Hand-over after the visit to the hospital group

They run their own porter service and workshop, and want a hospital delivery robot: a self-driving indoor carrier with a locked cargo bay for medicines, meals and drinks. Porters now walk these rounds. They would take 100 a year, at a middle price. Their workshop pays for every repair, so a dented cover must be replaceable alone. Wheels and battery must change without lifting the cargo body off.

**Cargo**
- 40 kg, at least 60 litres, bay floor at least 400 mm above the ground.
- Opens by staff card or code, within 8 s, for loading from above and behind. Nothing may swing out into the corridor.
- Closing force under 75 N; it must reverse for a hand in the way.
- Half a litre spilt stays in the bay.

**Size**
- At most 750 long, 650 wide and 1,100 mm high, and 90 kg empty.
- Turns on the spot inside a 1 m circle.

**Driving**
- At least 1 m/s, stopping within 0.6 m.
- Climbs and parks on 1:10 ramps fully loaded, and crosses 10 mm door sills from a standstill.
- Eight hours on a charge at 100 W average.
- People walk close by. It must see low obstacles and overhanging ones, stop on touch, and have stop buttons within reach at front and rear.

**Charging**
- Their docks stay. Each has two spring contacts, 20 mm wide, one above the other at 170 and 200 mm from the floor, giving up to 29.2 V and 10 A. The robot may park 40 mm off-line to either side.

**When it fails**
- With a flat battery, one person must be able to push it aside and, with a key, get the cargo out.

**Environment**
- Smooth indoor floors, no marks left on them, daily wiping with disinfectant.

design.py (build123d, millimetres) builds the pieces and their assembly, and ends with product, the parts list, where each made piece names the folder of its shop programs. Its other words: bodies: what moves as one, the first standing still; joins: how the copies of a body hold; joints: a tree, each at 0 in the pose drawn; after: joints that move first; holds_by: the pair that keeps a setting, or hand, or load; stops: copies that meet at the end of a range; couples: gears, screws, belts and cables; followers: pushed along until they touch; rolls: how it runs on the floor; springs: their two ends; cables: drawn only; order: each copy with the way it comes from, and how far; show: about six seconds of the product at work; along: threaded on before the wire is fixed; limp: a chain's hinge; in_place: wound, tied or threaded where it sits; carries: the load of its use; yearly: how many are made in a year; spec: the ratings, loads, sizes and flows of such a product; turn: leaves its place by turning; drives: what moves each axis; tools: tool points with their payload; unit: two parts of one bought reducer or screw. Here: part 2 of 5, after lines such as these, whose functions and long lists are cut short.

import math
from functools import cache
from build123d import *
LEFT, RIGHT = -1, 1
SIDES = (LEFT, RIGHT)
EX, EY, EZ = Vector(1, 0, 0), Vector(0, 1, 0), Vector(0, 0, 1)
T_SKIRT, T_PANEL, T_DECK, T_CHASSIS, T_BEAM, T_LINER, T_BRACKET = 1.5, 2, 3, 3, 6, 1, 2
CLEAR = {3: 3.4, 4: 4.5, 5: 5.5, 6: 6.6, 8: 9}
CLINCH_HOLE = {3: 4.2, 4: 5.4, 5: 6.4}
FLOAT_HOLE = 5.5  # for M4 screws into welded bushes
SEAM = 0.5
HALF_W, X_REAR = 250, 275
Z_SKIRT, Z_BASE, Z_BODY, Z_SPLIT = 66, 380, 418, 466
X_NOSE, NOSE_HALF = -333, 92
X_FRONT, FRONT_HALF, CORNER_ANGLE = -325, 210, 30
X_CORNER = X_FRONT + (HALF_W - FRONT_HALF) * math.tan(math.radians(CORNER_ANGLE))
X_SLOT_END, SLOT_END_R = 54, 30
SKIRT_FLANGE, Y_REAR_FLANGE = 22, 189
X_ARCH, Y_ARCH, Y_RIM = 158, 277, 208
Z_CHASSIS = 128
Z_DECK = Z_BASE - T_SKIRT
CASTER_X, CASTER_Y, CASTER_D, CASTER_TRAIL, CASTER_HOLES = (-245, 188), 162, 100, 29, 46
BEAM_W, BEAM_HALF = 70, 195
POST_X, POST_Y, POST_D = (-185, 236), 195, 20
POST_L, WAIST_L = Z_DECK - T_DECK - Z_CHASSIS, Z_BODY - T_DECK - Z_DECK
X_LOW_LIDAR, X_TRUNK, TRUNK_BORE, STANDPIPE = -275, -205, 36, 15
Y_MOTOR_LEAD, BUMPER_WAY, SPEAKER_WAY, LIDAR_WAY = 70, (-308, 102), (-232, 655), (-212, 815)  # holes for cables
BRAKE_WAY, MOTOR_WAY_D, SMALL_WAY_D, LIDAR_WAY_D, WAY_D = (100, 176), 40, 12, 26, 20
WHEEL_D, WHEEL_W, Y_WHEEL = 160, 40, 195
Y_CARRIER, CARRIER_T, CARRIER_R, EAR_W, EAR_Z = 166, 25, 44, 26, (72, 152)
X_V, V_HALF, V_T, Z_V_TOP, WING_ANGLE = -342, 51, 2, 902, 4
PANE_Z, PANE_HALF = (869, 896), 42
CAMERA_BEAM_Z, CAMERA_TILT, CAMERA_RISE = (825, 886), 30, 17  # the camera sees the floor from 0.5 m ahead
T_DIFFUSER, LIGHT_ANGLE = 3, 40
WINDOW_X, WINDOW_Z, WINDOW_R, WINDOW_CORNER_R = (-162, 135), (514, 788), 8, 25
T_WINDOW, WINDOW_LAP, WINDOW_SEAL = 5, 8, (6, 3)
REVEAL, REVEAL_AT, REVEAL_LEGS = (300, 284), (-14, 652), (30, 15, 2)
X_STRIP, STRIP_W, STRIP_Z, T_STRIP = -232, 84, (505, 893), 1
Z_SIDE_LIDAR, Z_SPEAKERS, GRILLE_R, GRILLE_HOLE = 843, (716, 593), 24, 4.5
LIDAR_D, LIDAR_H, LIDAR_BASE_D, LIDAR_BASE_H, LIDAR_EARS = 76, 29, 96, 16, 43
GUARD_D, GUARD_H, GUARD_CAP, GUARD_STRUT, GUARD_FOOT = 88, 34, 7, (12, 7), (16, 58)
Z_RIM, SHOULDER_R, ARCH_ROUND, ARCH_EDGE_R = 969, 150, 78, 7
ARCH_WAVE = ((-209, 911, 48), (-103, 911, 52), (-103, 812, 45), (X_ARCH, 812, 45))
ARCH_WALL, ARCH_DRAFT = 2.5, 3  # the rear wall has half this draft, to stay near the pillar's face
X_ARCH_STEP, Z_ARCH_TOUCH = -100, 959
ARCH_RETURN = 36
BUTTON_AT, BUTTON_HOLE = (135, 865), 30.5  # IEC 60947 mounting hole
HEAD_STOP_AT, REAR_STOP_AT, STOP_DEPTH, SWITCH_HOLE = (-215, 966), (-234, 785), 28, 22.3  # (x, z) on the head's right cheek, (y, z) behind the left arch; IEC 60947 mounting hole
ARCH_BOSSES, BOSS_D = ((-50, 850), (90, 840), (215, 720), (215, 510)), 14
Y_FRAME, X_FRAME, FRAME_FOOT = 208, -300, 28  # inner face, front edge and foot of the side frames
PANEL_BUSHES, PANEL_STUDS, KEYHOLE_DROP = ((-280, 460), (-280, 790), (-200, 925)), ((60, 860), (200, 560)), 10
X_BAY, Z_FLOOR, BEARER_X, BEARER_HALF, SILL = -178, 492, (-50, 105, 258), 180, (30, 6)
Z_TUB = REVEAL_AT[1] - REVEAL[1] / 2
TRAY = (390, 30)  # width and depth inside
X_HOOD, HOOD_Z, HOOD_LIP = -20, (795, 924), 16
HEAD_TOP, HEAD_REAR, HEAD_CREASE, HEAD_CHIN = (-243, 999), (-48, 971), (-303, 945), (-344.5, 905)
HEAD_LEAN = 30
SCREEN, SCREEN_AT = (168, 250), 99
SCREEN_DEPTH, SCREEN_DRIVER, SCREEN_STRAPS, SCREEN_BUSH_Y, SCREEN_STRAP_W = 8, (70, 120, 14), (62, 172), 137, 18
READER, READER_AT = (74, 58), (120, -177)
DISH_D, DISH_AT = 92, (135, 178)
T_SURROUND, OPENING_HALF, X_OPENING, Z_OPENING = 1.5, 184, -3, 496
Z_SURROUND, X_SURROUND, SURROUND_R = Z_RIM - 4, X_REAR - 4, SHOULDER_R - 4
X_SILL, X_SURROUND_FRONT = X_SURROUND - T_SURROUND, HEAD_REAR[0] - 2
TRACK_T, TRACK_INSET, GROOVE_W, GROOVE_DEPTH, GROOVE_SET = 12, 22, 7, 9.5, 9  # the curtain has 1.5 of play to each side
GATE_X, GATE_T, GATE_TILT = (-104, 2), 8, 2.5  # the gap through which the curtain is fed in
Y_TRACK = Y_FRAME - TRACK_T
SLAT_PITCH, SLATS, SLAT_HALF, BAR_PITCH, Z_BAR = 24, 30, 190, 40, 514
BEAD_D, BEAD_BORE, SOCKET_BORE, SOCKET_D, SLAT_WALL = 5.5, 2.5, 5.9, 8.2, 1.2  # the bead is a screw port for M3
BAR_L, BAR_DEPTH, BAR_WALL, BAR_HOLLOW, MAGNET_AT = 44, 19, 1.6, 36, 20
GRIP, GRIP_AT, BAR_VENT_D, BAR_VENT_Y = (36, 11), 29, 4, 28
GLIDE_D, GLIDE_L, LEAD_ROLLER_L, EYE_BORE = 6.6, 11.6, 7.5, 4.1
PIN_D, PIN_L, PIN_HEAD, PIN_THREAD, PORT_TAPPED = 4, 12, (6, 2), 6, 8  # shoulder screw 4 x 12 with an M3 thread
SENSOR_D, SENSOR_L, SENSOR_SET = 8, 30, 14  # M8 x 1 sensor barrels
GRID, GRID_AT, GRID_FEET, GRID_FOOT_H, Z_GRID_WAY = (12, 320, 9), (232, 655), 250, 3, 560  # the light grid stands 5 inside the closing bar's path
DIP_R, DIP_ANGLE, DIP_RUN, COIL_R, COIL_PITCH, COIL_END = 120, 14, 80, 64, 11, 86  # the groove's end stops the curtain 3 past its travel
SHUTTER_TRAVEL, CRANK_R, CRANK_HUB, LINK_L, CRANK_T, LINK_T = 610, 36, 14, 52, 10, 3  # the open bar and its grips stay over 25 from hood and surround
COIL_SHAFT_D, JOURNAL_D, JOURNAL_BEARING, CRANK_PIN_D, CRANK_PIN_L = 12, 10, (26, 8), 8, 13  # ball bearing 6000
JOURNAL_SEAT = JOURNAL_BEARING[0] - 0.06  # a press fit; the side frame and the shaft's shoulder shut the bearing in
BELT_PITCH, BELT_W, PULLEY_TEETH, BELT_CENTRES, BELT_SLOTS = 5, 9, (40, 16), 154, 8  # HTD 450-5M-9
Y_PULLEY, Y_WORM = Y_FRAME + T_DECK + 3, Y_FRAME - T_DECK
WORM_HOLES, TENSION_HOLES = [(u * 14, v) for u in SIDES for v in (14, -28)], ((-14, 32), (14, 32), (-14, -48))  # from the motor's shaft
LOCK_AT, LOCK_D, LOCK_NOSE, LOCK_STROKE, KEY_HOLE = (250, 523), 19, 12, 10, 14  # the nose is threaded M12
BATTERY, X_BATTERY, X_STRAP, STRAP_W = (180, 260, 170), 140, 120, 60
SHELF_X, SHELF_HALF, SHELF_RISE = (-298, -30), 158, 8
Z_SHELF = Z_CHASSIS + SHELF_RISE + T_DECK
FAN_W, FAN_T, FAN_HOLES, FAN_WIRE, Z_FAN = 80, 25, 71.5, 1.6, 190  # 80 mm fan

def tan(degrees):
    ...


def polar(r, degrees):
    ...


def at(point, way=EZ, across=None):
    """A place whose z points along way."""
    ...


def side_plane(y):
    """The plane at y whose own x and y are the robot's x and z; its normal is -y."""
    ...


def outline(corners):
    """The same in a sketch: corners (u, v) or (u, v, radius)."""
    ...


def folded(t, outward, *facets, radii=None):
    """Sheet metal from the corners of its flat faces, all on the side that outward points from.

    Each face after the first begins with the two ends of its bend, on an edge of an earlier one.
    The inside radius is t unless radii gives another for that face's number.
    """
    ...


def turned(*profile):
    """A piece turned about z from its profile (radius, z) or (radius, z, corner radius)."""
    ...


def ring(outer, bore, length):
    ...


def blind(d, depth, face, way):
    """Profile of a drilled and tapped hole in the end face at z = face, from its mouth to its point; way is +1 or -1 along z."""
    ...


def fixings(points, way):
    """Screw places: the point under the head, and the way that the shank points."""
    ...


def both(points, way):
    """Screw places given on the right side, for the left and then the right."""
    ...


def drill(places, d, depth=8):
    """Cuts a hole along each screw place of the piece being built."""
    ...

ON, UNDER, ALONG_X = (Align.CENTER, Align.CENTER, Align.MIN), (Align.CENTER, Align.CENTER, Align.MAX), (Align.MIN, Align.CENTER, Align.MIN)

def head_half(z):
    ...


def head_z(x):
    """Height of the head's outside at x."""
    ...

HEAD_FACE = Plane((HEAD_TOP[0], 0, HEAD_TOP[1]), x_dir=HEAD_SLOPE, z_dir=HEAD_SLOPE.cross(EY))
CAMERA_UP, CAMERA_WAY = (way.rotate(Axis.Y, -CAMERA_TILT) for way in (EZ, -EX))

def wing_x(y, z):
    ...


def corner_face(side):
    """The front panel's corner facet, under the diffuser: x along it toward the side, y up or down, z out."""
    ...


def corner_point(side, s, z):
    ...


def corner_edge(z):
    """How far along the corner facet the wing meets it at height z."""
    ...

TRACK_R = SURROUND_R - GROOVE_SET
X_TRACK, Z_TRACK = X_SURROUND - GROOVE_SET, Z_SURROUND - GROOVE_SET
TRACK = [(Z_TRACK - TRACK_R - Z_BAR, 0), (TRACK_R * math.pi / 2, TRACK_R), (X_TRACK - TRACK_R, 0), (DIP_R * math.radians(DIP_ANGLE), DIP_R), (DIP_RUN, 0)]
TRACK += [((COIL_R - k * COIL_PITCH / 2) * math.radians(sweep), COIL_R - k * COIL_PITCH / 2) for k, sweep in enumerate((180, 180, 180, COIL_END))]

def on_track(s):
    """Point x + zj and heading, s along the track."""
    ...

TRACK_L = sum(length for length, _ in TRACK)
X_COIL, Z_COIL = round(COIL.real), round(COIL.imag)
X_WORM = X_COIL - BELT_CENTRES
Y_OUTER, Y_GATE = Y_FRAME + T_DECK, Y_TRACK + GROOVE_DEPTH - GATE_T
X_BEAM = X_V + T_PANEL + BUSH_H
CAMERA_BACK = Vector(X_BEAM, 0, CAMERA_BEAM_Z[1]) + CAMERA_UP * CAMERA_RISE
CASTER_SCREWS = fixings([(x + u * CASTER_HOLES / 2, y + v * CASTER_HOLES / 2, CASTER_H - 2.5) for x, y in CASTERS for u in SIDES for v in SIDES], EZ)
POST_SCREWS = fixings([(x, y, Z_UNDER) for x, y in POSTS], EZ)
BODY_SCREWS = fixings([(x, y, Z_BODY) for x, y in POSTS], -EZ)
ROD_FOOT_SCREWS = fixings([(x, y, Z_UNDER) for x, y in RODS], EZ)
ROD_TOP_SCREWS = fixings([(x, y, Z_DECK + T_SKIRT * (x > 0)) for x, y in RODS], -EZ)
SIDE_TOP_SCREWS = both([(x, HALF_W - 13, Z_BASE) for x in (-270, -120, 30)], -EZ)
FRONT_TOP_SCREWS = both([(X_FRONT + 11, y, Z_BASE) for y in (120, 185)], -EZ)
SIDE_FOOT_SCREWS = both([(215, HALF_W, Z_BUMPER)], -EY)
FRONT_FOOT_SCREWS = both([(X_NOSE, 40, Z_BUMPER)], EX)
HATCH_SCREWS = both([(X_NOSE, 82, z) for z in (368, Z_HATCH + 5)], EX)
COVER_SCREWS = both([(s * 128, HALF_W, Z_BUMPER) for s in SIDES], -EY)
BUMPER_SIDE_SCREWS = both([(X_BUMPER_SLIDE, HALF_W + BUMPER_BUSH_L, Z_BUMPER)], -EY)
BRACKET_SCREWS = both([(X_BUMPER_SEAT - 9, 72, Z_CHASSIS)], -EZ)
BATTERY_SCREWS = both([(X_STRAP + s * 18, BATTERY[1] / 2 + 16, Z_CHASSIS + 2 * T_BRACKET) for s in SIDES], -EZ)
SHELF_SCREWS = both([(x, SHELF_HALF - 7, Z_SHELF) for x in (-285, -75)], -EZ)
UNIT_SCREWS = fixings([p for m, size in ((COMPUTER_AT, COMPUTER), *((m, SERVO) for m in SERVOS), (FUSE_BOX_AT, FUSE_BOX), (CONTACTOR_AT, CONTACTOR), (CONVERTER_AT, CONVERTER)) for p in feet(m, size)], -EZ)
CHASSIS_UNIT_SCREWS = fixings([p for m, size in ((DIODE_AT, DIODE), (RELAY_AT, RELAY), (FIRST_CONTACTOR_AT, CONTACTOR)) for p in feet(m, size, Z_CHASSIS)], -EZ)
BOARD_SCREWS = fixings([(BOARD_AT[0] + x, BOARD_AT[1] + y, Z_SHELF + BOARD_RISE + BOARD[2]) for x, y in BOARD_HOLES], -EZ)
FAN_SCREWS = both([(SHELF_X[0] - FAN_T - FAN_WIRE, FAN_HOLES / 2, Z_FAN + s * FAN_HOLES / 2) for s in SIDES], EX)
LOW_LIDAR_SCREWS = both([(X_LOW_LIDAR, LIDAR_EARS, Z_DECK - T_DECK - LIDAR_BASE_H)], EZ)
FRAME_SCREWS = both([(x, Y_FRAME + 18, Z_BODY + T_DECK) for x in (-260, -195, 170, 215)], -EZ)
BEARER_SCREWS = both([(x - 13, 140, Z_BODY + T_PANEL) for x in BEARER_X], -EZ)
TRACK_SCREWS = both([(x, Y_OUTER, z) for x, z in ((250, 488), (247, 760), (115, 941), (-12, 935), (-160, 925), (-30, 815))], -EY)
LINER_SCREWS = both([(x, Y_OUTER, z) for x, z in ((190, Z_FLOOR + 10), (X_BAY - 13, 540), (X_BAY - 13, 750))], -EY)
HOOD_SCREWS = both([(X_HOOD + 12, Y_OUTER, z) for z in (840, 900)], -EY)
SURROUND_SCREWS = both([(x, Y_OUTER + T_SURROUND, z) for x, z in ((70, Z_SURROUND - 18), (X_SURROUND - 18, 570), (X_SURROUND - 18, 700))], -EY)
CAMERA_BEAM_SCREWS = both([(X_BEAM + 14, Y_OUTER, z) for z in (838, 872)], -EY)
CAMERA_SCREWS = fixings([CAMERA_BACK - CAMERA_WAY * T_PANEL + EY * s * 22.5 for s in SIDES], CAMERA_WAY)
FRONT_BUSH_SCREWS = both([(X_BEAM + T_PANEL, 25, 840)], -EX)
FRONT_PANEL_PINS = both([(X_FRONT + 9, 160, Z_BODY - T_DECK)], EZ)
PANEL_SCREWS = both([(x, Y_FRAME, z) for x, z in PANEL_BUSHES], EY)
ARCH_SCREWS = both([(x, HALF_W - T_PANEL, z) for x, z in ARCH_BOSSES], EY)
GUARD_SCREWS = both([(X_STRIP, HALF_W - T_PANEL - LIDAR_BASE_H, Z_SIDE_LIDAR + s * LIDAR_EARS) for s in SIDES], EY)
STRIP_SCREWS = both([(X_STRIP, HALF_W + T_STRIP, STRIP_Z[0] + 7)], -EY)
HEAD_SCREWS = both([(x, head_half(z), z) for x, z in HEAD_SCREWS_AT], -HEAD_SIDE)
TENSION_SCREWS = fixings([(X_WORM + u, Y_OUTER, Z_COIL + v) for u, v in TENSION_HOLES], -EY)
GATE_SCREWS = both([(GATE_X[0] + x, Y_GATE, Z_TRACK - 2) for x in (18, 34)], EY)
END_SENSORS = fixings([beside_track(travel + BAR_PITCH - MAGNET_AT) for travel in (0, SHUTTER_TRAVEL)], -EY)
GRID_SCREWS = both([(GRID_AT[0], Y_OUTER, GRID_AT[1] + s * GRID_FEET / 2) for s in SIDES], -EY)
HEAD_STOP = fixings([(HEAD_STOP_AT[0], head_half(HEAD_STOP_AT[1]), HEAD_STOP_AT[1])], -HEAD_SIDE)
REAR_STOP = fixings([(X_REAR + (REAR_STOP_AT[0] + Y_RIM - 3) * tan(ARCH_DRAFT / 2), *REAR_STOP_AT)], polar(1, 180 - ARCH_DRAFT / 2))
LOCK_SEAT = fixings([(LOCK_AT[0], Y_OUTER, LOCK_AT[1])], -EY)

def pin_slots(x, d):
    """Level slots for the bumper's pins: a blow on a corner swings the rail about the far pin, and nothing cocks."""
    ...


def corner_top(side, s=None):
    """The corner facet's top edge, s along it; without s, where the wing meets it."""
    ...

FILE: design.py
def pane_outline(inset):
    (z0, z1), taper = PANE_Z, V_HALF / (Z_V_TOP - Z_BODY) * (PANE_Z[1] - PANE_Z[0])
    half = [(PANE_HALF - taper / 2 - inset, z0 + inset), (PANE_HALF + taper / 2 - inset, z1 - inset)]
    return outline(half + [(-y, z) for y, z in half[::-1]])


def make_v_insert():
    with BuildPart() as insert:
        with BuildSketch(Plane.YZ.offset(X_V)):
            add(outline([(-1, Z_BODY + 4), (1, Z_BODY + 4), (V_HALF, Z_V_TOP), (-V_HALF, Z_V_TOP)]))
            add(pane_outline(0), mode=Mode.SUBTRACT)
        extrude(amount=-V_T)
    return insert.part


def make_camera_pane():
    with BuildPart() as pane:
        with BuildSketch(Plane.YZ.offset(X_V)):
            add(pane_outline(0.3))
        extrude(amount=-V_T)
    return pane.part


def make_diffuser():
    """Flat, from its lower outer corner; the right one is the left turned over."""
    low, high = corner_edge(Z_BODY) + 3, corner_edge(915) + 3
    with BuildPart() as diffuser:
        with BuildSketch():
            add(outline([(low, 2), (-1, 2), (-1, corner_top(LEFT, -1)[2] - Z_BODY - 3), (high, corner_top(LEFT, high)[2] - Z_BODY - 3)]))
        extrude(amount=T_DIFFUSER / 2, both=True)
    return diffuser.part


def window_outline():
    (x0, x1), (z0, z1) = WINDOW_X, WINDOW_Z
    return outline([(x0, z0, WINDOW_R), (x1, z0, WINDOW_R), (x1, z1, WINDOW_CORNER_R), (x0, z1, WINDOW_R)])


@cache
def make_left_panel():
    y, x0, x1 = -HALF_W, X_CORNER + 1, X_REAR - 14
    top = HEAD_CREASE[1] - T_PANEL / math.sin(math.radians(HEAD_LEAN))
    lean = lambda x, z: (x, y + (z - top) * tan(HEAD_LEAN), z)
    face = [(x0, Z_BODY), (X_SLOT_END - SEAM, Z_BODY), (X_SLOT_END - SEAM, Z_SPLIT + SEAM, SLOT_END_R + SEAM), (x1, Z_SPLIT + SEAM), (x1, top, SHOULDER_R), (x0, top)]
    with BuildPart() as panel:
        add(folded(T_PANEL, -EY, [(c[0], y, *c[1:]) for c in face], [lean(x0 + 3, top), lean(X_ARCH_STEP - 2, top), lean(X_ARCH_STEP - 2, 973), lean(x0 + 39, 973)]))
        with BuildSketch(side_plane(y)):
            add(window_outline())
            with Locations((X_STRIP, Z_SIDE_LIDAR)):
                Circle(LIDAR_D / 2 + 1)
            with Locations((X_STRIP, 648)):
                RectangleRounded(60, 252, 8)
            with Locations(BUTTON_AT):
                Circle(WAY_D / 2)
        extrude(amount=-T_PANEL, mode=Mode.SUBTRACT)
        drill(ARCH_SCREWS, CLEAR[4])
        drill(GUARD_SCREWS, CLEAR[3], 20)
        drill(STRIP_SCREWS, CLINCH_HOLE[3])
        drill(HEAD_SCREWS, CLINCH_HOLE[4])
    return panel.part


def make_right_panel():
    """Notched under the arch, where it drops over the lock, and under the head, for the stop button."""
    with BuildPart() as panel:
        add(mirror(make_left_panel(), about=Plane.XZ, mode=Mode.PRIVATE))
        with BuildSketch(side_plane(HALF_W)):
            with Locations((LOCK_AT[0] + LOCK_D / 2, LOCK_AT[1] - KEYHOLE_DROP / 2)):
                RectangleRounded(2 * LOCK_D + 4, LOCK_D + KEYHOLE_DROP + 4, 6)
        extrude(amount=T_PANEL, mode=Mode.SUBTRACT)
        with BuildSketch(at(*HEAD_STOP[0], EX)):
            RectangleRounded(34, 32, 6)
        extrude(amount=3 * T_PANEL, mode=Mode.SUBTRACT)
    return panel.part


def make_window():
    with BuildPart() as window:
        with BuildSketch(Plane.XZ):
            with Locations(REVEAL_AT):
                RectangleRounded(*[side + 2 * WINDOW_LAP for side in REVEAL], WINDOW_R)
        extrude(amount=T_WINDOW / 2, both=True)
    return window.part


def make_window_seal():
    """Foam on the pane, drawn at its free thickness."""
    width, t = WINDOW_SEAL
    with BuildPart() as seal:
        with BuildSketch():
            RectangleRounded(*[side + 2 * width for side in REVEAL], width)
            Rectangle(*REVEAL, mode=Mode.SUBTRACT)
        extrude(amount=t)
    return seal.part


def make_speaker_strip():
    """Flat, with the robot's heights along its y."""
    with BuildPart() as strip:
        with BuildSketch():
            with Locations((0, sum(STRIP_Z) / 2)):
                RectangleRounded(STRIP_W, STRIP_Z[1] - STRIP_Z[0], 10)
            with Locations((0, Z_SIDE_LIDAR)):
                Circle(LIDAR_D / 2 + 1, mode=Mode.SUBTRACT)
            with Locations(*[(0, z) for z in Z_SPEAKERS]):
                Circle(GRILLE_HOLE / 2, mode=Mode.SUBTRACT)
                with PolarLocations(GRILLE_R, 16):
                    Circle(GRILLE_HOLE / 2, mode=Mode.SUBTRACT)
                with PolarLocations(12.5, 12):
                    SlotOverall(12, 1.6, mode=Mode.SUBTRACT)
            dots = [(0, Z_SPEAKERS[0] + 48), (0, Z_SPEAKERS[0] - 48), (0, Z_SPEAKERS[1] + 46)]
            dots += [(x, Z_SPEAKERS[1] - first - 10 * k) for x, first in ((-17, 27), (0, 38), (17, 27)) for k in range(4)]
            with Locations(*dots):
                Circle(GRILLE_HOLE / 2, mode=Mode.SUBTRACT)
            with Locations((0, STRIP_SCREWS[0][0].Z), *[(0, p.Z) for p, _ in GUARD_SCREWS[:2]]):
                Circle(CLEAR[3] / 2, mode=Mode.SUBTRACT)
        extrude(amount=T_STRIP)
    return strip.part


def make_lidar_guard():
    """A ring with a foot on the strip, two struts, and a cap over the lidar's head."""
    with BuildPart() as guard:
        with BuildSketch():
            Circle(LIDAR_BASE_D / 2)
            SlotOverall(LIDAR_BASE_D + 8, 30)
            RectangleRounded(*GUARD_FOOT, 2, align=(Align.CENTER, Align.MAX))
            Circle(LIDAR_D / 2 + 1, mode=Mode.SUBTRACT)
        extrude(amount=3)
        with BuildSketch(Plane.XY.offset(GUARD_H - GUARD_CAP)) as cap:
            Circle(GUARD_D / 2)
            SlotOverall(GUARD_D + 5, 20)
            fillet([v for v in cap.vertices() if abs(v.Y) > 1], 8)
        extrude(amount=GUARD_CAP)
        fillet(guard.faces().sort_by(Axis.Z)[-1].edges(), 1.5)
        with BuildSketch():
            with GridLocations(0, 2 * LIDAR_EARS, 1, 2):
                SlotOverall(*GUARD_STRUT)
        extrude(amount=GUARD_H - 2)
        with GridLocations(0, 2 * LIDAR_EARS, 1, 2):
            Cylinder(1.15, 10, align=ON, mode=Mode.SUBTRACT)
    return guard.part


def arch_body(inset):
    """The arch as a solid, inset from its outside. It runs on past the rim and the colour line.

    Its top is rounded by ARCH_ROUND; over the shoulder that rounding shrinks to ARCH_EDGE_R.
    """
    face, rim, foot, spring = inset - Y_ARCH, 3 - Y_RIM, Z_SPLIT - 46, Z_RIM - ARCH_ROUND
    big, r = ARCH_ROUND - inset, ARCH_EDGE_R - inset
    sweep = math.degrees(math.acos(1 - (rim - face) / big))
    rounding = [(big - u, spring + v) for u, v in (polar(big, sweep * k / 14) for k in range(15))]
    (xa, za, ra), (xb, zb, rb), (xc, zc, rc), (xd, zd, rd) = ARCH_WAVE
    e = inset - (HALF_W - Y_RIM + 6) * tan(ARCH_DRAFT)
    with BuildPart() as plan:
        with BuildSketch(side_plane(rim + 3)):
            add(outline([(xa + e, 1020), (xa + e, za + e, ra - e), (xb + e, zb + e, rb + e), (xc + e, zc + e, rc - e), (xd + e, zd + e, rd + e), (xd + e, 400), (320, 400), (320, 1020)]))
        extrude(amount=rim + 6 - face, taper=ARCH_DRAFT)
    with BuildPart() as tip:
        with BuildSketch(Plane.YZ):
            with BuildLine():
                curve = ThreePointArc(*[(face + d, z) for d, z in rounding[::7]])
                Polyline(curve @ 1, (rim, foot), (face, foot), curve @ 0)
            make_face()
        extrude(amount=xa - 30)
    with BuildPart() as shoulder:
        for d, top in rounding:
            rear = X_REAR - inset - (r - math.sqrt(r * r - (r - d) ** 2) if d < r else 0) - (rim - face - d) * tan(ARCH_DRAFT / 2)
            with BuildSketch(side_plane(face + d)):
                add(outline([(-20, foot - 10), (rear, foot - 10), (rear, top, SHOULDER_R - (Z_RIM - top)), (-20, top)]))
        loft()
        split(bisect_by=Plane.YZ)
        split(bisect_by=Plane.XY.offset(foot))
    halves, wall = [], plan.part.shell()
    for half in (tip, shoulder):
        body = (half.part.solid() & plan.part.solid()).solid()
        on_wall = [edge for edge in body.edges() if all(wall.distance_to(edge @ u) < 0.02 for u in (0.1, 0.9))]
        halves.append(body.fillet(r, [edge for edge in on_wall if edge.center().Z > Z_SPLIT and edge.center().Y < -Y_RIM and abs((edge % 0.5).Y) < 0.99]))
    return halves[0].fuse(halves[1], tol=0.02)


@cache
def arch_shell():
    """A formed shell. It lies on the side panel, and behind the head its outer wall reaches in over the shutter's surround."""
    with BuildPart() as arch:
        add(arch_body(0))
        add(arch_body(ARCH_WALL), mode=Mode.SUBTRACT)
        split(bisect_by=side_plane(-Y_RIM), keep=Keep.TOP)
        split(bisect_by=Plane.XY.offset(Z_SPLIT + SEAM), keep=Keep.TOP)
        with BuildSketch(side_plane(-HALF_W)):
            x, z = X_REAR - ARCH_RETURN, Z_RIM - ARCH_RETURN
            add(outline([(-260, 400), (x, 400), (x, z, SHOULDER_R), (X_ARCH_STEP, z), (X_ARCH_STEP, 1000), (-260, 1000)]))
        extrude(amount=-60, mode=Mode.SUBTRACT)
        drill([(Vector(BUTTON_AT[0], -Y_ARCH, BUTTON_AT[1]), EY)], BUTTON_HOLE)
    return arch.part


def make_left_arch():
    """Its rear wall carries a stop button."""
    with BuildPart() as arch:
        add(arch_shell())
        drill(REAR_STOP, SWITCH_HOLE)
    return arch.part


def make_right_arch():
    """It lets the key through to the lock."""
    with BuildPart() as arch:
        add(mirror(arch_shell(), about=Plane.XZ, mode=Mode.PRIVATE))
        drill([(Vector(LOCK_AT[0], Y_ARCH, LOCK_AT[1]), -EY)], KEY_HOLE)
    return arch.part


BOSS_L = Y_ARCH - ARCH_WALL - HALF_W


def make_arch_boss():
    """Bonded inside the arch."""
    return ring(BOSS_D, 3.3, BOSS_L)


def make_head():
    """Its corner seams are welded shut and ground flush; the beads are left out"""
    (xt, zt), (xr, zr), (xc, zc), gap = HEAD_TOP, HEAD_REAR, HEAD_CREASE, 1.8
    slope = lambda x, y: (x, y, head_z(x))
    wing = corner_point(RIGHT, corner_edge(915), 0) + corner_face(RIGHT).z_dir * 2
    chin = [(wing.X, wing.Y), (HEAD_CHIN[0], V_HALF)]
    facets = [[(x, s * head_half(z), z) for s, (x, z) in ((LEFT, HEAD_TOP), (RIGHT, HEAD_TOP), (RIGHT, HEAD_REAR), (LEFT, HEAD_REAR))],
              [(x, s * (head_half(z) - gap), z) for s, (x, z) in ((LEFT, HEAD_TOP), (RIGHT, HEAD_TOP), (RIGHT, HEAD_CREASE), (LEFT, HEAD_CREASE))],
              [slope(xc, gap - HALF_W), slope(xc, HALF_W - gap), *[slope(x, y) for x, y in chin], *[slope(x, -y) for x, y in chin[::-1]]]]
    facets += [[(x, s * head_half(z), z) for x, z in ((xt + gap, head_z(xt + gap)), (xr, zr), (xr, zr - 4), (xr - 16, Z_ARCH_TOUCH + 1), (X_ARCH_STEP - SEAM, Z_ARCH_TOUCH), (X_ARCH_STEP - SEAM, zc), (xc + 1.4 * gap, zc))] for s in SIDES]
    with BuildPart() as head:
        add(folded(T_PANEL, EZ, *facets))
        with BuildSketch(HEAD_FACE):
            with Locations((SCREEN_AT, 0)):
                RectangleRounded(SCREEN[0] + 1, SCREEN[1] + 1, 3)
            with Locations(READER_AT):
                RectangleRounded(READER[0] + 1, READER[1] + 1, 3)
            with Locations(DISH_AT):
                Circle(DISH_D / 2 - 3)
        extrude(amount=-T_PANEL, mode=Mode.SUBTRACT)
        drill(HEAD_SCREWS, CLEAR[4])
        drill(HEAD_STOP, SWITCH_HOLE, 3)
    return head.part


def make_screen_strap():
    """Two of them, on bushes welded under the head, back the screen against a hand."""
    with BuildPart() as strap:
        with BuildSketch():
            RectangleRounded(SCREEN_STRAP_W, 2 * SCREEN_BUSH_Y + SCREEN_STRAP_W, 3)
            with GridLocations(0, 2 * SCREEN_BUSH_Y, 1, 2):
                Circle(FLOAT_HOLE / 2, mode=Mode.SUBTRACT)
        extrude(amount=T_DECK)
    return strap.part


def make_antenna_dish():
    """A dished plastic window in the metal head, over the wireless antenna."""
    r, seat = DISH_D / 2, DISH_D / 2 - 3.3
    return turned((0, -2), (9, -4), (r - 5, 1.5), (r - 1, 1.5), (r, 0), (seat, 0), (seat, -6), (0, -6))


def make_shutter_surround():
    """The frame round the shutter's opening, rolled over the shoulder."""
    y, x0, z0, lip = Y_OUTER + T_SURROUND, X_SURROUND_FRONT, Z_SPLIT + SEAM, 26
    facets = [[(x0, -y, Z_SURROUND), (X_SURROUND, -y, Z_SURROUND), (X_SURROUND, y, Z_SURROUND), (x0, y, Z_SURROUND)],
              [(X_SURROUND, -y, Z_SURROUND), (X_SURROUND, y, Z_SURROUND), (X_SURROUND, y, z0), (X_SURROUND, -y, z0)]]
    for s in SIDES:
        facets += [[(x, s * y, z) for x, z in ((35, Z_SURROUND), (105, Z_SURROUND), (105, Z_SURROUND - lip), (35, Z_SURROUND - lip))],
                   [(x, s * y, z) for x, z in ((X_SURROUND, 552), (X_SURROUND, 730), (X_SURROUND - lip, 730), (X_SURROUND - lip, 552))]]
    with BuildPart() as surround:
        add(folded(T_SURROUND, EZ, *facets, radii={1: SURROUND_R - T_SURROUND}))
        with Locations((X_OPENING, 0, Z_OPENING)):
            Box(400, 2 * OPENING_HALF, 600, align=(Align.MIN, Align.CENTER, Align.MIN), mode=Mode.SUBTRACT)
        drill(SURROUND_SCREWS, CLEAR[4])
    return surround.part


# ======================================================================== Shutter
def screw_port(way):
    """A bore at the tap's core size, open toward way (degrees) for the die."""
    with BuildSketch() as port:
        Circle(BEAD_BORE / 2)
        with Locations(Rot(0, 0, way)):
            Rectangle(BEAD_D, BEAD_BORE / 2, align=(Align.MIN, Align.CENTER))
    return port.sketch


def port_ends(*xs):
    """Both mouths of the screw ports at these x."""
    return [(Vector(x, 0, s * SLAT_HALF), EZ * -s) for x in xs for s in SIDES]


def slat_bead():
    """The bead and its neck, which lie in the socket of the slat before."""
    with BuildSketch() as bead:
        Circle(BEAD_D / 2)
        with Locations(Rot(0, 0, 40)):
            Rectangle(5.6, SLAT_WALL, align=(Align.MIN, Align.CENTER))
        add(screw_port(250), mode=Mode.SUBTRACT)
    return bead.sketch


def slat_section():
    face, middle = SOCKET_D / 2, SLAT_PITCH / 2 + 3
    with BuildSketch() as section:
        add(slat_bead())
        add(outline([(3.9, face - SLAT_WALL), (middle - 1.8, face - SLAT_WALL), (middle, face - SLAT_WALL - 1), (middle + 1.8, face - SLAT_WALL), (SLAT_PITCH, face - SLAT_WALL),
                     (SLAT_PITCH, face), (middle + 1, face), (middle, face - 0.8), (middle - 1, face), (3.9, face)]))
        with Locations((SLAT_PITCH, 0)):
            Circle(face)
            Circle(SOCKET_BORE / 2, mode=Mode.SUBTRACT)
            add(outline([(0, 0), polar(8, -12), polar(8, 58)]), mode=Mode.SUBTRACT)
    return section.face()


def make_slat():
    with BuildPart() as slat:
        extrude(slat_section(), amount=SLAT_HALF, both=True)
        drill(port_ends(0), 3, PORT_TAPPED)
    return slat.part


BAR_WEB = -BAR_DEPTH / 4  # the outer side of the web between the bar's two main hollows


def bar_section():
    face, wall, back = SOCKET_D / 2, BAR_WALL, BAR_WALL - BAR_DEPTH
    with BuildSketch() as section:
        add(slat_bead())
        add(outline([(3.9, face), (BAR_L, face, 1), (BAR_L, -BAR_DEPTH, 2), (10, -BAR_DEPTH, 2), (5.8, face - wall), (3.9, face - SLAT_WALL)]))
        for hollow in ([(9, BAR_WEB), (BAR_HOLLOW, BAR_WEB), (BAR_HOLLOW, face - wall), (7.5, face - wall)],
                       [(11.5, back), (BAR_HOLLOW, back), (BAR_HOLLOW, BAR_WEB - wall), (9.3, BAR_WEB - wall)],
                       [(BAR_HOLLOW + wall, back), (BAR_L - wall, back), (BAR_L - wall, -2 * wall), (BAR_HOLLOW + wall, -2 * wall)]):
            add(outline([(u, v, 1) for u, v in hollow]), mode=Mode.SUBTRACT)
        with Locations((BAR_PITCH, 0)):
            add(screw_port(0), mode=Mode.SUBTRACT)
    return section.face()


def make_closing_bar():
    """A finger grip opens each of its two main hollows; the lock's bolt enters the end of the inner one."""
    with BuildPart() as bar:
        extrude(bar_section(), amount=SLAT_HALF, both=True)
        with BuildSketch(side_plane(SOCKET_D / 2), side_plane(BAR_WALL - BAR_DEPTH)):
            with Locations((GRIP_AT, 0)):
                RectangleRounded(*GRIP[::-1], 3)
        extrude(amount=BAR_WALL, mode=Mode.SUBTRACT)
        drill([(Vector(GRIP_AT, -BAR_DEPTH, s * BAR_VENT_Y), EY) for s in SIDES], BAR_VENT_D, 2 * BAR_WALL)
        drill(port_ends(0, BAR_PITCH), 3, PORT_TAPPED)
    return bar.part


def make_glide():
    """A nylon roller that turns on its pin's greased shoulder."""
    r, bore, draft = GLIDE_D / 2, PIN_D / 2 + 0.08, GLIDE_L * tan(0.6)
    return turned((bore, 0), (r, 0), (r - draft, GLIDE_L, 0.3), (bore + draft, GLIDE_L))


def make_lead_roller():
    """Stands in for the first slat's glide, and leaves room on its pin for the link."""
    return ring(GLIDE_D, EYE_BORE, LEAD_ROLLER_L)


def track_line(inward):
    """A line beside the groove's middle: for each run its start, middle and end (x, z), and its radius or 0."""
    runs, s = [], 0
    for length, r in TRACK:
        runs.append((*[(p.real, p.imag) for p in (q + 1j * heading * inward for q, heading in (on_track(s + f * length) for f in (0, 0.5, 1)))], r and r - inward))
        s += length
    return runs


def track_edge():
    x, z, inner = X_SURROUND - T_SURROUND - SEAM, Z_SURROUND - T_SURROUND - SEAM, TRACK_INSET
    front, low, foot = X_COIL - COIL_R - 14, HOOD_Z[0], Z_FLOOR - 14
    return [(x, foot), (x, z, SURROUND_R - T_SURROUND - SEAM), (GATE_X[0] + 10, z, 4), (GATE_X[0] + 6, z - 22, 6), (front, z - 22, 20), (front, low, 50), (X_HOOD + 24, low, 20),
            (X_HOOD + 24, Z_TRACK - inner - 2, 10), (X_TRACK - inner, Z_TRACK - inner - 2, TRACK_R - inner), (X_TRACK - inner, foot)]


def groove():
    with BuildSketch() as plan:
        with BuildLine():
            for start, middle, end, r in track_line(GROOVE_W / 2) + track_line(-GROOVE_W / 2):
                ThreePointArc(start, middle, end) if r else Line(start, end)
            for (p, heading), way in ((on_track(0), -1), (on_track(TRACK_L), 1)):
                ThreePointArc(*[(q.real, q.imag) for q in (p + heading * k * GROOVE_W / 2 for k in (1j, way, -1j))])
        make_face()
    return plan.face()


def gate_seat(inset=0):
    """The gap in the groove's outer wall where the top run dips: from inside the groove to beyond the track's edge."""
    x0, x1, knee, low, top = GATE_X[0] + inset, GATE_X[1] - inset, -DIP_R * tan(DIP_ANGLE / 2), Z_TRACK - 1.5, Z_SURROUND + 3
    return outline([(x, z, 3.2) for x, z in ((x0, low + (x0 - knee) * tan(DIP_ANGLE)), (knee, low), (x1, low), (x1, top), (x0, top))])


def track(side):
    """The groove leads the curtain from the sill into a spiral, so that the crank can push it as well as pull.

    With the head and the gates off, the top run lies open to the front, and the curtain slides in or out flat.
    """
    face = side_plane(side * Y_TRACK)
    with BuildPart() as piece:
        with BuildSketch(face):
            add(outline(track_edge()))
            with Locations((X_COIL, Z_COIL)):
                Circle(JOURNAL_SEAT / 2, mode=Mode.SUBTRACT)
        extrude(amount=-side * TRACK_T)
        with BuildSketch(face):
            add([groove(), gate_seat()])
        extrude(amount=GROOVE_DEPTH, dir=EY * side, mode=Mode.SUBTRACT)
        drill(TRACK_SCREWS + SURROUND_SCREWS, 4, 18)
        drill(HOOD_SCREWS + GATE_SCREWS, CLEAR[4], 16)
        drill(END_SENSORS, SENSOR_D, 16)
        drill(LOCK_SEAT, LOCK_NOSE, 16)
    return piece.part


def make_track_gate():
    """Closes the feed-in gap."""
    (x0, x1), top = GATE_X, Z_SURROUND - T_SURROUND - SEAM
    low = top - (x1 - X_SURROUND_FRONT) * tan(GATE_TILT)
    with BuildPart() as gate:
        with BuildSketch(Plane.XZ):
            add(gate_seat(0.2))
            add(outline(track_edge()), mode=Mode.INTERSECT)
            add([groove(), outline([(x0, Z_COIL), (x0 + 1, Z_COIL), (x0 + 1, low), (X_SURROUND_FRONT, low), (x1, top), (x0, top)])], mode=Mode.SUBTRACT)
            with Locations(*[(p.X, p.Z) for p, _ in GATE_SCREWS[:2]]):
                Circle(CLEAR[4] / 2, mode=Mode.SUBTRACT)
        extrude(amount=GATE_T / 2, both=True)
    return gate.part


def make_left_track():
    return track(LEFT)


def make_right_track():
    return track(RIGHT)


Y_JOURNAL, Y_CRANK = Y_FRAME - JOURNAL_BEARING[1], SLAT_HALF - CRANK_T
COIL_SHAFT_ENDS = (1 - Y_FRAME, Y_PULLEY + 16)
SHAFT_FLATS = ((-Y_CRANK - CRANK_T / 2, COIL_SHAFT_D), (Y_CRANK + CRANK_T / 2, COIL_SHAFT_D), (Y_PULLEY + 7, JOURNAL_D))


def make_coil_shaft():
    (a, b), r, j = COIL_SHAFT_ENDS, COIL_SHAFT_D / 2 - 0.02, JOURNAL_D / 2
    half = [(r - 0.3, Y_JOURNAL), (r, Y_JOURNAL - 0.3), (r, Y_CRANK), (r + 1.02, Y_CRANK)]
    with BuildPart() as shaft:
        add(turned((0, a), (j - 0.5, a), (j, a + 0.5), (j, -Y_JOURNAL), *[(u, -z) for u, z in half], *half[::-1], (j, Y_JOURNAL), (j, b - 0.5), (j - 0.5, b), (0, b)))
        with Locations(*[(1 - d / 2, 0, z) for z, d in SHAFT_FLATS]):
            Box(2, COIL_SHAFT_D, 8, align=(Align.MAX, Align.CENTER, Align.CENTER), mode=Mode.SUBTRACT)
    return shaft.part

def make_crank():
    hub, eye = CRANK_HUB, 9
    with BuildPart() as crank:
        with BuildSketch():
            Circle(hub)
            with Locations((CRANK_R / 2, 0)):
                SlotCenterToCenter(CRANK_R, 2 * eye)
            Circle(COIL_SHAFT_D / 2, mode=Mode.SUBTRACT)
            with Locations((CRANK_R, 0)):
                Circle(CRANK_PIN_D / 2, mode=Mode.SUBTRACT)
        extrude(amount=CRANK_T / 2, both=True)
        drill([(Vector(-hub, 0, 0), EX)], 5, hub)
    return crank.part


def make_crank_pin():
    """A flanged sleeve, screwed to the link from inside, so that the curtain is coupled between the standing frames. z = 0 is the flange's face."""
    r, bore, flange = CRANK_PIN_D / 2 - 0.03, 2.1, CRANK_PIN_L - CRANK_T - 2 * SEAM
    return turned((bore, 0), (r + 2, 0), (r + 2, flange), (r, flange), (r, CRANK_PIN_L - 0.3), (r - 0.3, CRANK_PIN_L), (bore, CRANK_PIN_L))


def make_link():
    """From the crank pin to the first slat's pin."""
    with BuildPart() as link:
        with BuildSketch():
            with Locations((LINK_L / 2, 0)):
                SlotCenterToCenter(LINK_L, 12)
            with Locations((LINK_L, 0)):
                Circle(EYE_BORE / 2, mode=Mode.SUBTRACT)
            Circle(2, mode=Mode.SUBTRACT)
        extrude(amount=LINK_T)
    return link.part


def make_cargo_deck():
    inset = 6
    half = [(X_V + inset, 0), (wing_x(FRONT_HALF, Z_BODY) + inset, FRONT_HALF), (X_CORNER + 3, HALF_W - inset), (X_SURROUND - 2, HALF_W - inset)]
    with BuildPart() as deck:
        with BuildSketch(Plane.XY.offset(Z_BODY)):
            add(outline([(x, y, 5) for x, y in half + [(x, -y) for x, y in half[:0:-1]]]))
            with Locations((X_TRUNK, 0)):
                Circle(TRUNK_BORE / 2 + 2.2, mode=Mode.SUBTRACT)
        extrude(amount=-T_DECK)
        drill(BODY_SCREWS, CLEAR[8])
        drill(FRAME_SCREWS + BEARER_SCREWS, CLINCH_HOLE[4])
        drill(FRONT_PANEL_PINS, 4)
    return deck.part


def side_frame(side):
    y, x1, z1 = side * Y_FRAME, X_SURROUND - T_SURROUND - SEAM, Z_SURROUND - T_SURROUND - SEAM
    face = [(X_FRAME, Z_BODY), (x1, Z_BODY), (x1, z1, SURROUND_R - T_SURROUND - SEAM), (GATE_X[0] + 10, z1), (GATE_X[0] - 10, z1 - 20), (X_FRAME + 20, z1 - 20), (X_FRAME, z1 - 40)]
    with BuildPart() as frame:
        add(folded(T_DECK, EY * -side, [(c[0], y, *c[1:]) for c in face],
                   [(x, side * v, Z_BODY) for x, v in ((X_FRAME + 10, Y_FRAME), (x1 - 5, Y_FRAME), (x1 - 5, Y_FRAME + FRAME_FOOT), (X_FRAME + 10, Y_FRAME + FRAME_FOOT))]))
        with BuildSketch(side_plane(y)):
            with Locations(REVEAL_AT):
                Rectangle(*REVEAL)
            with Locations((X_COIL, Z_COIL)):
                Circle(10)
            with Locations(SPEAKER_WAY):
                SlotOverall(170, 40, rotation=90)
            with Locations(LIDAR_WAY):
                Circle(LIDAR_WAY_D / 2)
            with Locations(*[(x, z + KEYHOLE_DROP / 2) for x, z in PANEL_STUDS]):
                SlotCenterToCenter(KEYHOLE_DROP, 6, rotation=90)
                with Locations((0, KEYHOLE_DROP / 2)):
                    Circle(4.7)
            if side == RIGHT:
                with Locations((X_WORM, Z_COIL - 7)):
                    RectangleRounded(38 + BELT_SLOTS, 52, 5)
                with Locations(*[(p.X, p.Z) for p, _ in TENSION_SCREWS]):
                    SlotCenterToCenter(BELT_SLOTS, CLEAR[4])
        extrude(amount=T_DECK, both=True, mode=Mode.SUBTRACT)
        drill(FRAME_SCREWS + TRACK_SCREWS + HOOD_SCREWS + LINER_SCREWS + CAMERA_BEAM_SCREWS + SURROUND_SCREWS, CLEAR[4])
        drill(PANEL_SCREWS, FLOAT_HOLE)
        drill(GATE_SCREWS, CLINCH_HOLE[4], 16)
        drill(GRID_SCREWS, CLEAR[4])
        drill(both([(GRID_AT[0], Y_OUTER, Z_GRID_WAY)], -EY), SMALL_WAY_D)
        drill(END_SENSORS, SENSOR_D + 1, 16)
        drill(LOCK_SEAT, LOCK_NOSE + 0.5)
    return frame.part


def make_left_frame():
    return side_frame(LEFT)


def make_right_frame():
    return side_frame(RIGHT)


def make_motor_plate():
    """Carries the shutter's motor, and slides in the frame's slots to tighten the belt; its three screws stand clear of belt and pulley."""
    with BuildPart() as plate:
        with BuildSketch():
            add(outline([(x, y, 4) for x, y in ((-23, -57), (-5, -57), (-5, -35), (23, -35), (23, 41), (-23, 41))]))
            Circle(5, mode=Mode.SUBTRACT)
            with Locations(*WORM_HOLES):
                Circle(CLEAR[4] / 2, mode=Mode.SUBTRACT)
            with Locations(*TENSION_HOLES):
                Circle(CLINCH_HOLE[4] / 2, mode=Mode.SUBTRACT)
        extrude(amount=T_DECK)
    return plate.part


def reveal(length):
    """Aluminium angle; four lengths line each window between frame and pane."""
    depth, foot, wall = REVEAL_LEGS
    with BuildPart() as angle:
        with BuildSketch(Plane.YZ):
            add(outline([(0, 0), (foot, 0), (foot, wall), (wall, wall), (wall, depth), (0, depth)]))
        extrude(amount=length / 2, both=True)
    return angle.part


def make_reveal():
    return reveal(REVEAL[0])


def make_reveal_jamb():
    return reveal(REVEAL[1])


def make_bay_liner():
    """A tub with the front wall. Its two corners are welded, and its edges sealed to frames and tracks with silicone; the beads are left out"""
    y, leg, lip, top = Y_FRAME, 26, 8, HOOD_Z[0] + 30
    wall, gate, end = y - T_LINER, Y_TRACK - SEAM, X_TRACK - TRACK_INSET - SEAM
    floor = [(X_BAY, -wall), (end, -wall), (end, -gate), (X_SILL, -gate), (X_SILL, gate), (end, gate), (end, wall), (X_BAY, wall)]
    facets = [[(x, v, Z_FLOOR) for x, v in floor], [(X_BAY, v, z) for v, z in ((-y, Z_FLOOR), (y, Z_FLOOR), (y, top), (-y, top))],
              [(X_SILL, s * gate, z) for s, z in ((LEFT, Z_FLOOR), (RIGHT, Z_FLOOR), (RIGHT, Z_FLOOR - lip), (LEFT, Z_FLOOR - lip))]]
    for s in SIDES:
        facets += [[(x, s * wall, z) for x, z in ((X_BAY, Z_FLOOR), (end, Z_FLOOR), (end, Z_TUB), (X_BAY, Z_TUB))],
                   [(x, s * y, z) for x, z in ((X_BAY, Z_TUB + 2), (X_BAY, 770), (X_BAY - leg, 770), (X_BAY - leg, Z_TUB + 2))]]
    with BuildPart() as liner:
        add(folded(T_LINER, EZ, *facets, radii={1: 4}))
        drill(LINER_SCREWS, CLINCH_HOLE[4])
    return liner.part


def sill_section():
    w, h = SILL
    return outline([(-w, 0), (0, 0), (0, h - 1), (-1, h), (2 * h - w, h), (-w, 1)])


def make_sill():
    """A bevelled strip, bonded on the floor between the tracks: it keeps spills in the tub, takes the shutter's seal and backs the surround."""
    with BuildPart() as sill:
        extrude(sill_section(), amount=Y_TRACK - SEAM, both=True)
    return sill.part


def make_bay_tray():
    """Keeps a spill in on ramps and in starts. It is bonded to the liner's floor, clear of the light grid's beams.

    Its corners are welded shut, and its rim is ground round; the beads are left out.
    """
    t, z, (w, h) = T_LINER, Z_FLOOR + T_LINER, TRAY
    x0, x1, y = X_BAY + 6, GRID_AT[0] - 18, w / 2
    facets = [[(x0, -y, z), (x1, -y, z), (x1, y, z), (x0, y, z)]]
    facets += [[(x, -y - t, z), (x, y + t, z), (x, y + t, z + h), (x, -y - t, z + h)] for x in (x0, x1)]
    facets += [[(x0, s * y, z), (x1, s * y, z), (x1, s * y, z + h), (x0, s * y, z + h)] for s in SIDES]
    with BuildPart() as tray:
        add(folded(t, EZ, *facets))
    return tray.part


def make_coil_hood():
    """Keeps cargo and fingers from the coiled curtain. Its top edge is folded away from the bay and the closing bar."""
    y, (z0, z1), x0 = Y_TRACK, HOOD_Z, X_BAY + 1
    inner = y - 2 * T_LINER
    facets = [[(X_HOOD, -y, z0), (X_HOOD, y, z0), (X_HOOD, y, z1), (X_HOOD, -y, z1)],
              [(X_HOOD, -inner, z0), (X_HOOD, inner, z0), (x0, inner, z0), (x0, -inner, z0)],
              [(X_HOOD, -inner, z1), (X_HOOD, inner, z1), (X_HOOD - HOOD_LIP, inner, z1), (X_HOOD - HOOD_LIP, -inner, z1)]]
    facets += [[(x, s * y, z) for x, z in ((X_HOOD, z0 + 20), (X_HOOD, z1 - 12), (X_HOOD + 22, z1 - 12), (X_HOOD + 22, z0 + 20))] for s in SIDES]
    with BuildPart() as hood:
        add(folded(T_LINER, -EX, *facets))
        drill(HOOD_SCREWS, CLINCH_HOLE[4], 20)
    return hood.part


def make_floor_bearer():
    """Origin at the foot of the web's rear face. The rear one stands under the sill."""
    h, y, flange = Z_FLOOR - T_LINER - Z_BODY, BEARER_HALF, 24
    with BuildPart() as bearer:
        add(folded(T_PANEL, EX, [(0, -y, 0), (0, y, 0), (0, y, h), (0, -y, h)], *[[(0, -y, z), (0, y, z), (-flange, y, z), (-flange, -y, z)] for z in (0, h)]))
        feet = [p - Vector(BEARER_X[0], 0, Z_BODY) for p, _ in BEARER_SCREWS[::len(BEARER_X)]]
        drill(fixings(feet, -EZ), CLEAR[4])
        drill(fixings([(p.X, p.Y, h) for p in feet], -EZ), 9)
    return bearer.part


def make_camera_beam():
    """Its tab leans forward, and tilts the camera toward the floor."""
    y, (z0, z1), leg, tab = Y_FRAME, CAMERA_BEAM_Z, 24, 50
    root = Vector(X_BEAM, 0, z1)
    with BuildPart() as beam:
        add(folded(T_PANEL, -EX, [(X_BEAM, -y, z0), (X_BEAM, y, z0), (X_BEAM, y, z1), (X_BEAM, -y, z1)],
                   [tuple(root + EY * v + CAMERA_UP * u) for v, u in ((-tab, 0), (tab, 0), (tab, CAMERA_RISE + 14), (-tab, CAMERA_RISE + 14))],
                   *[[(X_BEAM, s * y, z0), (X_BEAM, s * y, z1), (X_BEAM + leg, s * y, z1), (X_BEAM + leg, s * y, z0)] for s in SIDES]))
        drill(CAMERA_BEAM_SCREWS, CLINCH_HOLE[4])
        drill(CAMERA_SCREWS, CLEAR[3])
        drill(FRONT_BUSH_SCREWS, FLOAT_HOLE)
        drill([(CAMERA_BACK, -CAMERA_WAY)], 16)
    return beam.part


def base_plan(inset, rear):
    """The base's outline inside its skirts, from the nose round the right side to the rear."""
    return [(X_NOSE + inset, NOSE_HALF), (X_FRONT + inset, FRONT_HALF - inset / 2), (X_CORNER + inset / 2, HALF_W - inset), (rear, HALF_W - inset)]


def make_chassis():
    y, x0, z, low = HALF_W - T_SKIRT, X_NOSE + T_SKIRT, Z_CHASSIS, Z_SKIRT
    well, gate, x1 = WHEEL_D / 2 + 2, CARRIER_R + 3, X_REAR - T_SKIRT - 1
    half = [(x0, NOSE_HALF - 4), (x0 + 8, NOSE_HALF - 4), (X_FRONT + 6, FRONT_HALF - 2), (X_CORNER + 4, y), (-well, y), (-well, Y_WHEEL - 2, 4), (-gate, Y_WHEEL - 2, 3), (-gate, Y_CARRIER - 3, 3),
            (gate, Y_CARRIER - 3, 3), (gate, Y_WHEEL - 2, 3), (well, Y_WHEEL - 2, 4), (well, y), (x1 - 6, y), (x1 - 6, Y_REAR_FLANGE - 4), (x1, Y_REAR_FLANGE - 4)]
    top = half + [(c[0], -c[1], *c[2:]) for c in half[::-1]]
    facets = [[(c[0], c[1], z, *c[2:]) for c in top]]
    facets += [[(x, -v, z), (x, v, z), (x, v, low), (x, -v, low)] for x, v in ((x0, NOSE_HALF - 4), (x1, Y_REAR_FLANGE - 4))]
    facets += [[(a, s * y, z), (b, s * y, z), (b, s * y, low), (a, s * y, low)] for s in SIDES for a, b in ((X_CORNER + 12, -well - 8), (well + 8, x1 - 12))]
    with BuildPart() as chassis:
        add(folded(T_CHASSIS, EZ, *facets))
        drill(POST_SCREWS, CLEAR[8])
        drill(ROD_FOOT_SCREWS, CLEAR[6])
        drill(BRACKET_SCREWS, CLEAR[4])
        drill(SIDE_FOOT_SCREWS + FRONT_FOOT_SCREWS + COVER_SCREWS + BUMPER_SIDE_SCREWS + HATCH_SCREWS[1::2] + CHASSIS_UNIT_SCREWS, CLINCH_HOLE[4], 14)
        drill(SHELF_SCREWS + BATTERY_SCREWS, CLINCH_HOLE[5], 16)
        extrude(pin_slots(x0, 8.5), amount=T_CHASSIS, mode=Mode.SUBTRACT)
        drill(both([(0, Y_MOTOR_LEAD, z)], -EZ), MOTOR_WAY_D)
        drill(both([(*BUMPER_WAY, z), (*BRAKE_WAY, z)], -EZ), SMALL_WAY_D)
    return chassis.part


BEAM_HOLES = [(p.X - CASTER_X[0], p.Y) for p, _ in CASTER_SCREWS[:8]]


def make_caster_beam():
    """Flat bar, tapped for two casters."""
    with BuildPart() as beam:
        Box(BEAM_W, 2 * BEAM_HALF, T_BEAM, align=ON)
        with Locations(*BEAM_HOLES):
            Hole(3)
    return beam.part


def make_post():
    r = POST_D / 2
    return turned((r - 0.5, 0), (r, 0.5), (r, POST_L - 0.5), (r - 0.5, POST_L), *blind(8, 20, POST_L, -1), *blind(8, 20, 0, 1)[::-1])


def make_waist_post():
    return ring(POST_D, CLEAR[8], WAIST_L)


def make_cable_sleeve():
    """Carries the trunk across the waist. Its ends sit in the two decks; the upper stands proud, so that nothing spilt runs down it."""
    r, spigot, wall, top = TRUNK_BORE / 2, TRUNK_BORE / 2 + 2, TRUNK_BORE / 2 + 4, WAIST_L + T_DECK + STANDPIPE
    return turned((r + 0.5, -T_DECK), (spigot, -T_DECK), (spigot, 0), (wall, 0), (wall, WAIST_L), (spigot, WAIST_L), (spigot, top), (r + 0.5, top), (r, top - 0.5), (r, 0.5 - T_DECK))


def make_lidar_deck():
    x0, tab = X_NOSE + T_SKIRT, NOSE_HALF - 3
    half = [(x0, tab), (x0 + 7, tab), *[(x, y, 4) for x, y in base_plan(4, X_SURROUND - 2)[1:]]]
    with BuildPart() as deck:
        add(folded(T_DECK, EZ, [(c[0], c[1], Z_DECK, *c[2:]) for c in half + [(c[0], -c[1], *c[2:]) for c in half[::-1]]],
                   [(x0, -tab, Z_DECK), (x0, tab, Z_DECK), (x0, tab, Z_DECK - 22), (x0, -tab, Z_DECK - 22)]))
        with BuildSketch(Plane.XY.offset(Z_DECK)):
            with Locations((X_TRUNK, 0)):
                Circle(TRUNK_BORE / 2 + 2.2)
            with Locations((X_LOW_LIDAR, 0)):
                Circle(LIDAR_D / 2 + 1)
        extrude(amount=-T_DECK, mode=Mode.SUBTRACT)
        drill([(p - EZ * (Z_BODY - Z_DECK), way) for p, way in BODY_SCREWS], CLEAR[8])
        drill(ROD_TOP_SCREWS, CLEAR[6])
        drill(SIDE_TOP_SCREWS + FRONT_TOP_SCREWS + HATCH_SCREWS[::2], CLINCH_HOLE[4], 5)
        drill(LOW_LIDAR_SCREWS, 3, 20)
    return deck.part


def make_bulkhead():
    """Closes the waist slot at its rear end."""
    y, x, top = HALF_W - 3, X_SLOT_END, Z_BODY - T_DECK - SEAM
    with BuildPart() as bulkhead:
        add(folded(T_SKIRT, -EX, [(x, -y, Z_DECK), (x, y, Z_DECK), (x, y, top), (x, -y, top)], [(x, -y, Z_DECK), (x, y, Z_DECK), (x + 24, y, Z_DECK), (x + 24, -y, Z_DECK)]))
        drill(ROD_TOP_SCREWS, CLEAR[6])
    return bulkhead.part


def make_battery_tray():
    (l, w, _), z, lip = BATTERY, Z_CHASSIS, 24
    x0, x1, y = X_BATTERY - l / 2 - 2 * T_BRACKET, X_BATTERY + l / 2 + 2 * T_BRACKET, w / 2 + 26
    with BuildPart() as tray:
        add(folded(T_BRACKET, -EZ, [(x0, -y, z), (x1, -y, z), (x1, y, z), (x0, y, z)], *[[(x, -w / 2, z), (x, w / 2, z), (x, w / 2, z + lip), (x, -w / 2, z + lip)] for x in (x0, x1)]))
        drill(BATTERY_SCREWS, CLEAR[5])
    return tray.part


BATTERY_PAD, PAD_SQUEEZE = 8, 2.4


def make_battery_strap():
    _, w, h = BATTERY
    x0, x1, y, z0 = X_STRAP - STRAP_W / 2, X_STRAP + STRAP_W / 2, w / 2 + T_BRACKET + 1, Z_CHASSIS + 2 * T_BRACKET
    z1 = z0 + h + BATTERY_PAD - PAD_SQUEEZE
    facets = [[(x0, -y, z1), (x1, -y, z1), (x1, y, z1), (x0, y, z1)]]
    for s in SIDES:
        facets += [[(x0, s * y, z1), (x1, s * y, z1), (x1, s * y, z0), (x0, s * y, z0)], [(x0, s * y, z0), (x1, s * y, z0), (x1, s * (y + 23), z0), (x0, s * (y + 23), z0)]]
    with BuildPart() as strap:
        add(folded(T_BRACKET, EZ, *facets))
        drill(BATTERY_SCREWS, CLEAR[5])
    return strap.part


def make_battery_pad():
    """Foam under each end of the strap, drawn at its free thickness."""
    with BuildPart() as pad:
        with BuildSketch():
            RectangleRounded(25, 70, 5)
        extrude(amount=BATTERY_PAD)
    return pad.part


def make_shelf():
    """Carries the electrics, and the fan on its upstand behind the louvres."""
    (x0, x1), y, z, wall = SHELF_X, SHELF_HALF, Z_SHELF, FAN_W / 2 + 6
    with BuildPart() as shelf:
        add(folded(T_DECK, -EZ, [(x, v, z - T_DECK) for x, v in ((x0, -y), (x1, -y), (x1, y), (x0, y))],
                   [(x0, -wall, z - T_DECK), (x0, wall, z - T_DECK), (x0, wall, Z_FAN + wall, 6), (x0, -wall, Z_FAN + wall, 6)]))
        drill([(Vector(x0, 0, Z_FAN), EX)], FAN_W - 6)
        drill(FAN_SCREWS, CLINCH_HOLE[4], FAN_T + 6)
        drill(SHELF_SCREWS, CLEAR[5])
        drill(UNIT_SCREWS, CLINCH_HOLE[4])
        drill(BOARD_SCREWS, CLINCH_HOLE[3], 14)
    return shelf.part
